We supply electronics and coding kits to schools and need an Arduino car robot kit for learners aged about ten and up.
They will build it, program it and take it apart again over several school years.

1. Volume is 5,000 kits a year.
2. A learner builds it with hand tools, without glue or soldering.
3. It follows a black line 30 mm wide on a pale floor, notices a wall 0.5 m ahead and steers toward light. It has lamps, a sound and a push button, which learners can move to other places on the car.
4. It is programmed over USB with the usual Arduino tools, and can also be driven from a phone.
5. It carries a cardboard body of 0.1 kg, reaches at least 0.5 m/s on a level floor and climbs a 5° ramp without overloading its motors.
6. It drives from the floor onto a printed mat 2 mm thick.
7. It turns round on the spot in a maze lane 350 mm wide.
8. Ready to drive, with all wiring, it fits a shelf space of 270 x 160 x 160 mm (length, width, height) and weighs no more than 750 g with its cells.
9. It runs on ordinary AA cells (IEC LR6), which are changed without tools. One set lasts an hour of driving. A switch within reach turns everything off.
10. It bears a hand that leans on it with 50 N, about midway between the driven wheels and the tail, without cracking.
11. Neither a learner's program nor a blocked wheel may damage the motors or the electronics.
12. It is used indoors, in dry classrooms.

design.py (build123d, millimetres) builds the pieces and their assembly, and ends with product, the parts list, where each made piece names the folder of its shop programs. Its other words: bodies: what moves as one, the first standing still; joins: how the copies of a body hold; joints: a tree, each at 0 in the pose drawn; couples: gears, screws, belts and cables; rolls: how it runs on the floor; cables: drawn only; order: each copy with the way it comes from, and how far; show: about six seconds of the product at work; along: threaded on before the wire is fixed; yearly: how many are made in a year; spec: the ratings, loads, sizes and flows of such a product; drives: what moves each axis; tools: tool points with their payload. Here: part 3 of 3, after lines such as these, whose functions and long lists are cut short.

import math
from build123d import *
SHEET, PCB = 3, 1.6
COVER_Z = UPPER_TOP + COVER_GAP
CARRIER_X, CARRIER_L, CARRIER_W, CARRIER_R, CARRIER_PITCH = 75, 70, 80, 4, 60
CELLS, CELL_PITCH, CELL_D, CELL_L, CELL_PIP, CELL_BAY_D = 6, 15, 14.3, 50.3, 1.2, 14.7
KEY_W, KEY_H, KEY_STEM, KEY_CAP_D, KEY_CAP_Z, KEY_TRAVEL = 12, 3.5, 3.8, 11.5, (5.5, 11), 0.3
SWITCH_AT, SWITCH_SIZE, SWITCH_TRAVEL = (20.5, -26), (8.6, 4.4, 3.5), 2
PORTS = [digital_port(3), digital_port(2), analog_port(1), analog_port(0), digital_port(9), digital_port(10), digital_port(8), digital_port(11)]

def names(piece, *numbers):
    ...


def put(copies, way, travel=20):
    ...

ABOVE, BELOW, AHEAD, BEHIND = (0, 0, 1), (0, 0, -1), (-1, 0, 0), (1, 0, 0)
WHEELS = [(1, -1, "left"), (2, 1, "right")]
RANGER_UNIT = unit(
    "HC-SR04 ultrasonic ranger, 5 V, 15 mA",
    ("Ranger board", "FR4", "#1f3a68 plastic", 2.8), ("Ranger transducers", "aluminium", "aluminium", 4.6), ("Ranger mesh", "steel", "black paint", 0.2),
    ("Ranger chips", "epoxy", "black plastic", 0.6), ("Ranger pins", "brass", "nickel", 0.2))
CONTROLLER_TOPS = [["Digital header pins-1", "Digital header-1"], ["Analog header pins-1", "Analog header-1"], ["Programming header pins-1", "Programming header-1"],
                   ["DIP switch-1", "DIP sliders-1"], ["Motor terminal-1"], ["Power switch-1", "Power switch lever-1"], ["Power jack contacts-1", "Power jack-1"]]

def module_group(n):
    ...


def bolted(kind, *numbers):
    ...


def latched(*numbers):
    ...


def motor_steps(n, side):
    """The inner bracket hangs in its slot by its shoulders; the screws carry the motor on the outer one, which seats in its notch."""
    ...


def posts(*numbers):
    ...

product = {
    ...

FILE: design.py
    "order": [
        {"put": ["Lower deck-1"]},
        module_group(1), put(["@module 1"], ABOVE), module_group(2), put(["@module 2"], ABOVE), *bolted("Line sensor", 1, 2, 3, 4), *latched(1, 2),
        *motor_steps(1, -1), *motor_steps(2, 1), *posts(1, 2, 3, 4),
        *[module_group(n) for n in range(3, 9)],
        {"group": "upper deck", "steps": [
            {"put": ["Upper deck-1"]},
            put(names("Board spacer", *range(1, 11)), ABOVE), put(names("Deck spacer", 1, 2), ABOVE), *[put([f"@module {n}"], ABOVE) for n in range(3, 9)],
            *bolted("Board", *range(1, 11)),
            put(["Ranger holder-1"], ABOVE), *bolted("Ranger holder", 1, 2), *latched(3, 4, 5, 6, 7, 8)]},
        put(["@upper deck"], ABOVE, 40), put(names("Deck spacer", 3, 4), ABOVE), put(names("Deck screw", 1, 2, 3, 4), ABOVE),
        # each tail screw rises into a cover post and is set in its slot by a nut, which the standoff then locks
        put(names("Cover post", 1, 2, 3, 4), ABOVE), put(names("Cover screw", 1, 2), BELOW),
        put(names("Tail screw", 1, 2), BELOW), put(names("Tail nut", 1, 2), BELOW, 10), put(names("Tail standoff", 1, 2), BELOW),
        {"group": "tail", "steps": [
            {"put": ["Tail plate-1"]}, put(["Caster cup-1", "Caster ball-1"], BELOW), put(names("Caster screw", 1, 2), BELOW), put(names("Caster nut", 1, 2), ABOVE)]},
        put(["@tail"], BELOW, 30), put(names("Foot screw", 5, 6), BELOW),
        {"group": "controller", "steps": [{"put": ["Controller board-1"]}, *[put(parts, ABOVE) for parts in CONTROLLER_TOPS]]},
        # the plate gets its standoffs before the board covers their nuts, and the board before the deck covers its nuts
        {"group": "controller plate", "steps": [
            {"put": ["Controller plate-1"]}, put(names("Controller standoff", 1, 2), BELOW), put(names("Controller plate nut", 1, 2), ABOVE),
            put(names("Board spacer", 11, 12, 13, 14), ABOVE), put(["@controller"], ABOVE), *bolted("Board", 11, 12, 13, 14)]},
        # the holder comes with its lead and plug, which go up through the left sector window before the motors' leads
        put(["@controller plate"], ABOVE, 30), put(["Cell holder-1", "Cell contacts-1"], BELOW), put(names("Cell holder screw", 1, 2), BELOW, 30),
        put([f"{piece}-1" for piece in RANGER_UNIT], BEHIND, 14), put(["Ranger plug-1"], ABOVE),
        *[step for n, side, name in WHEELS for step in (
            {"group": f"{name} wheel", "steps": [{"put": [f"Rim-{n}"]}, put([f"Tyre-{n}"], (0, side, 0), 30)]}, put([f"@{name} wheel"], (0, side, 0), 40))],
        *[put([plug], ABOVE) for plug in (*names("Port plug", *range(1, len(PORTS) + 2)), "Echo plug-1")],
        put(names("Cell", *range(1, CELLS + 1)), BELOW), put(["Power plug-1"], (0, 1, 0)),
        put(["Cover plate-1"], ABOVE), put(names("Cover screw", 3, 4, 5, 6), ABOVE),
    ],
    "show": [
        {"move": {"power switch": SWITCH_TRAVEL}, "seconds": 0.4},
        {"light": True, "seconds": 0.3},
        {"move": {"button": KEY_TRAVEL}, "seconds": 0.2},
        {"move": {"button": 0}, "seconds": 0.2},
        {"move": {"roll": 320}, "seconds": 2},
        {"move": {"roll": 160}, "seconds": 1.2},
        {"move": {"roll": 400}, "seconds": 1.7},
    ],
    "spec": {"grams": 735, "volts": 9, "loads": [{"on": "Cover plate-1", "newtons": 50, "way": list(BELOW), "at": [CARRIER_X, 0, COVER_Z + SHEET]}]},
}
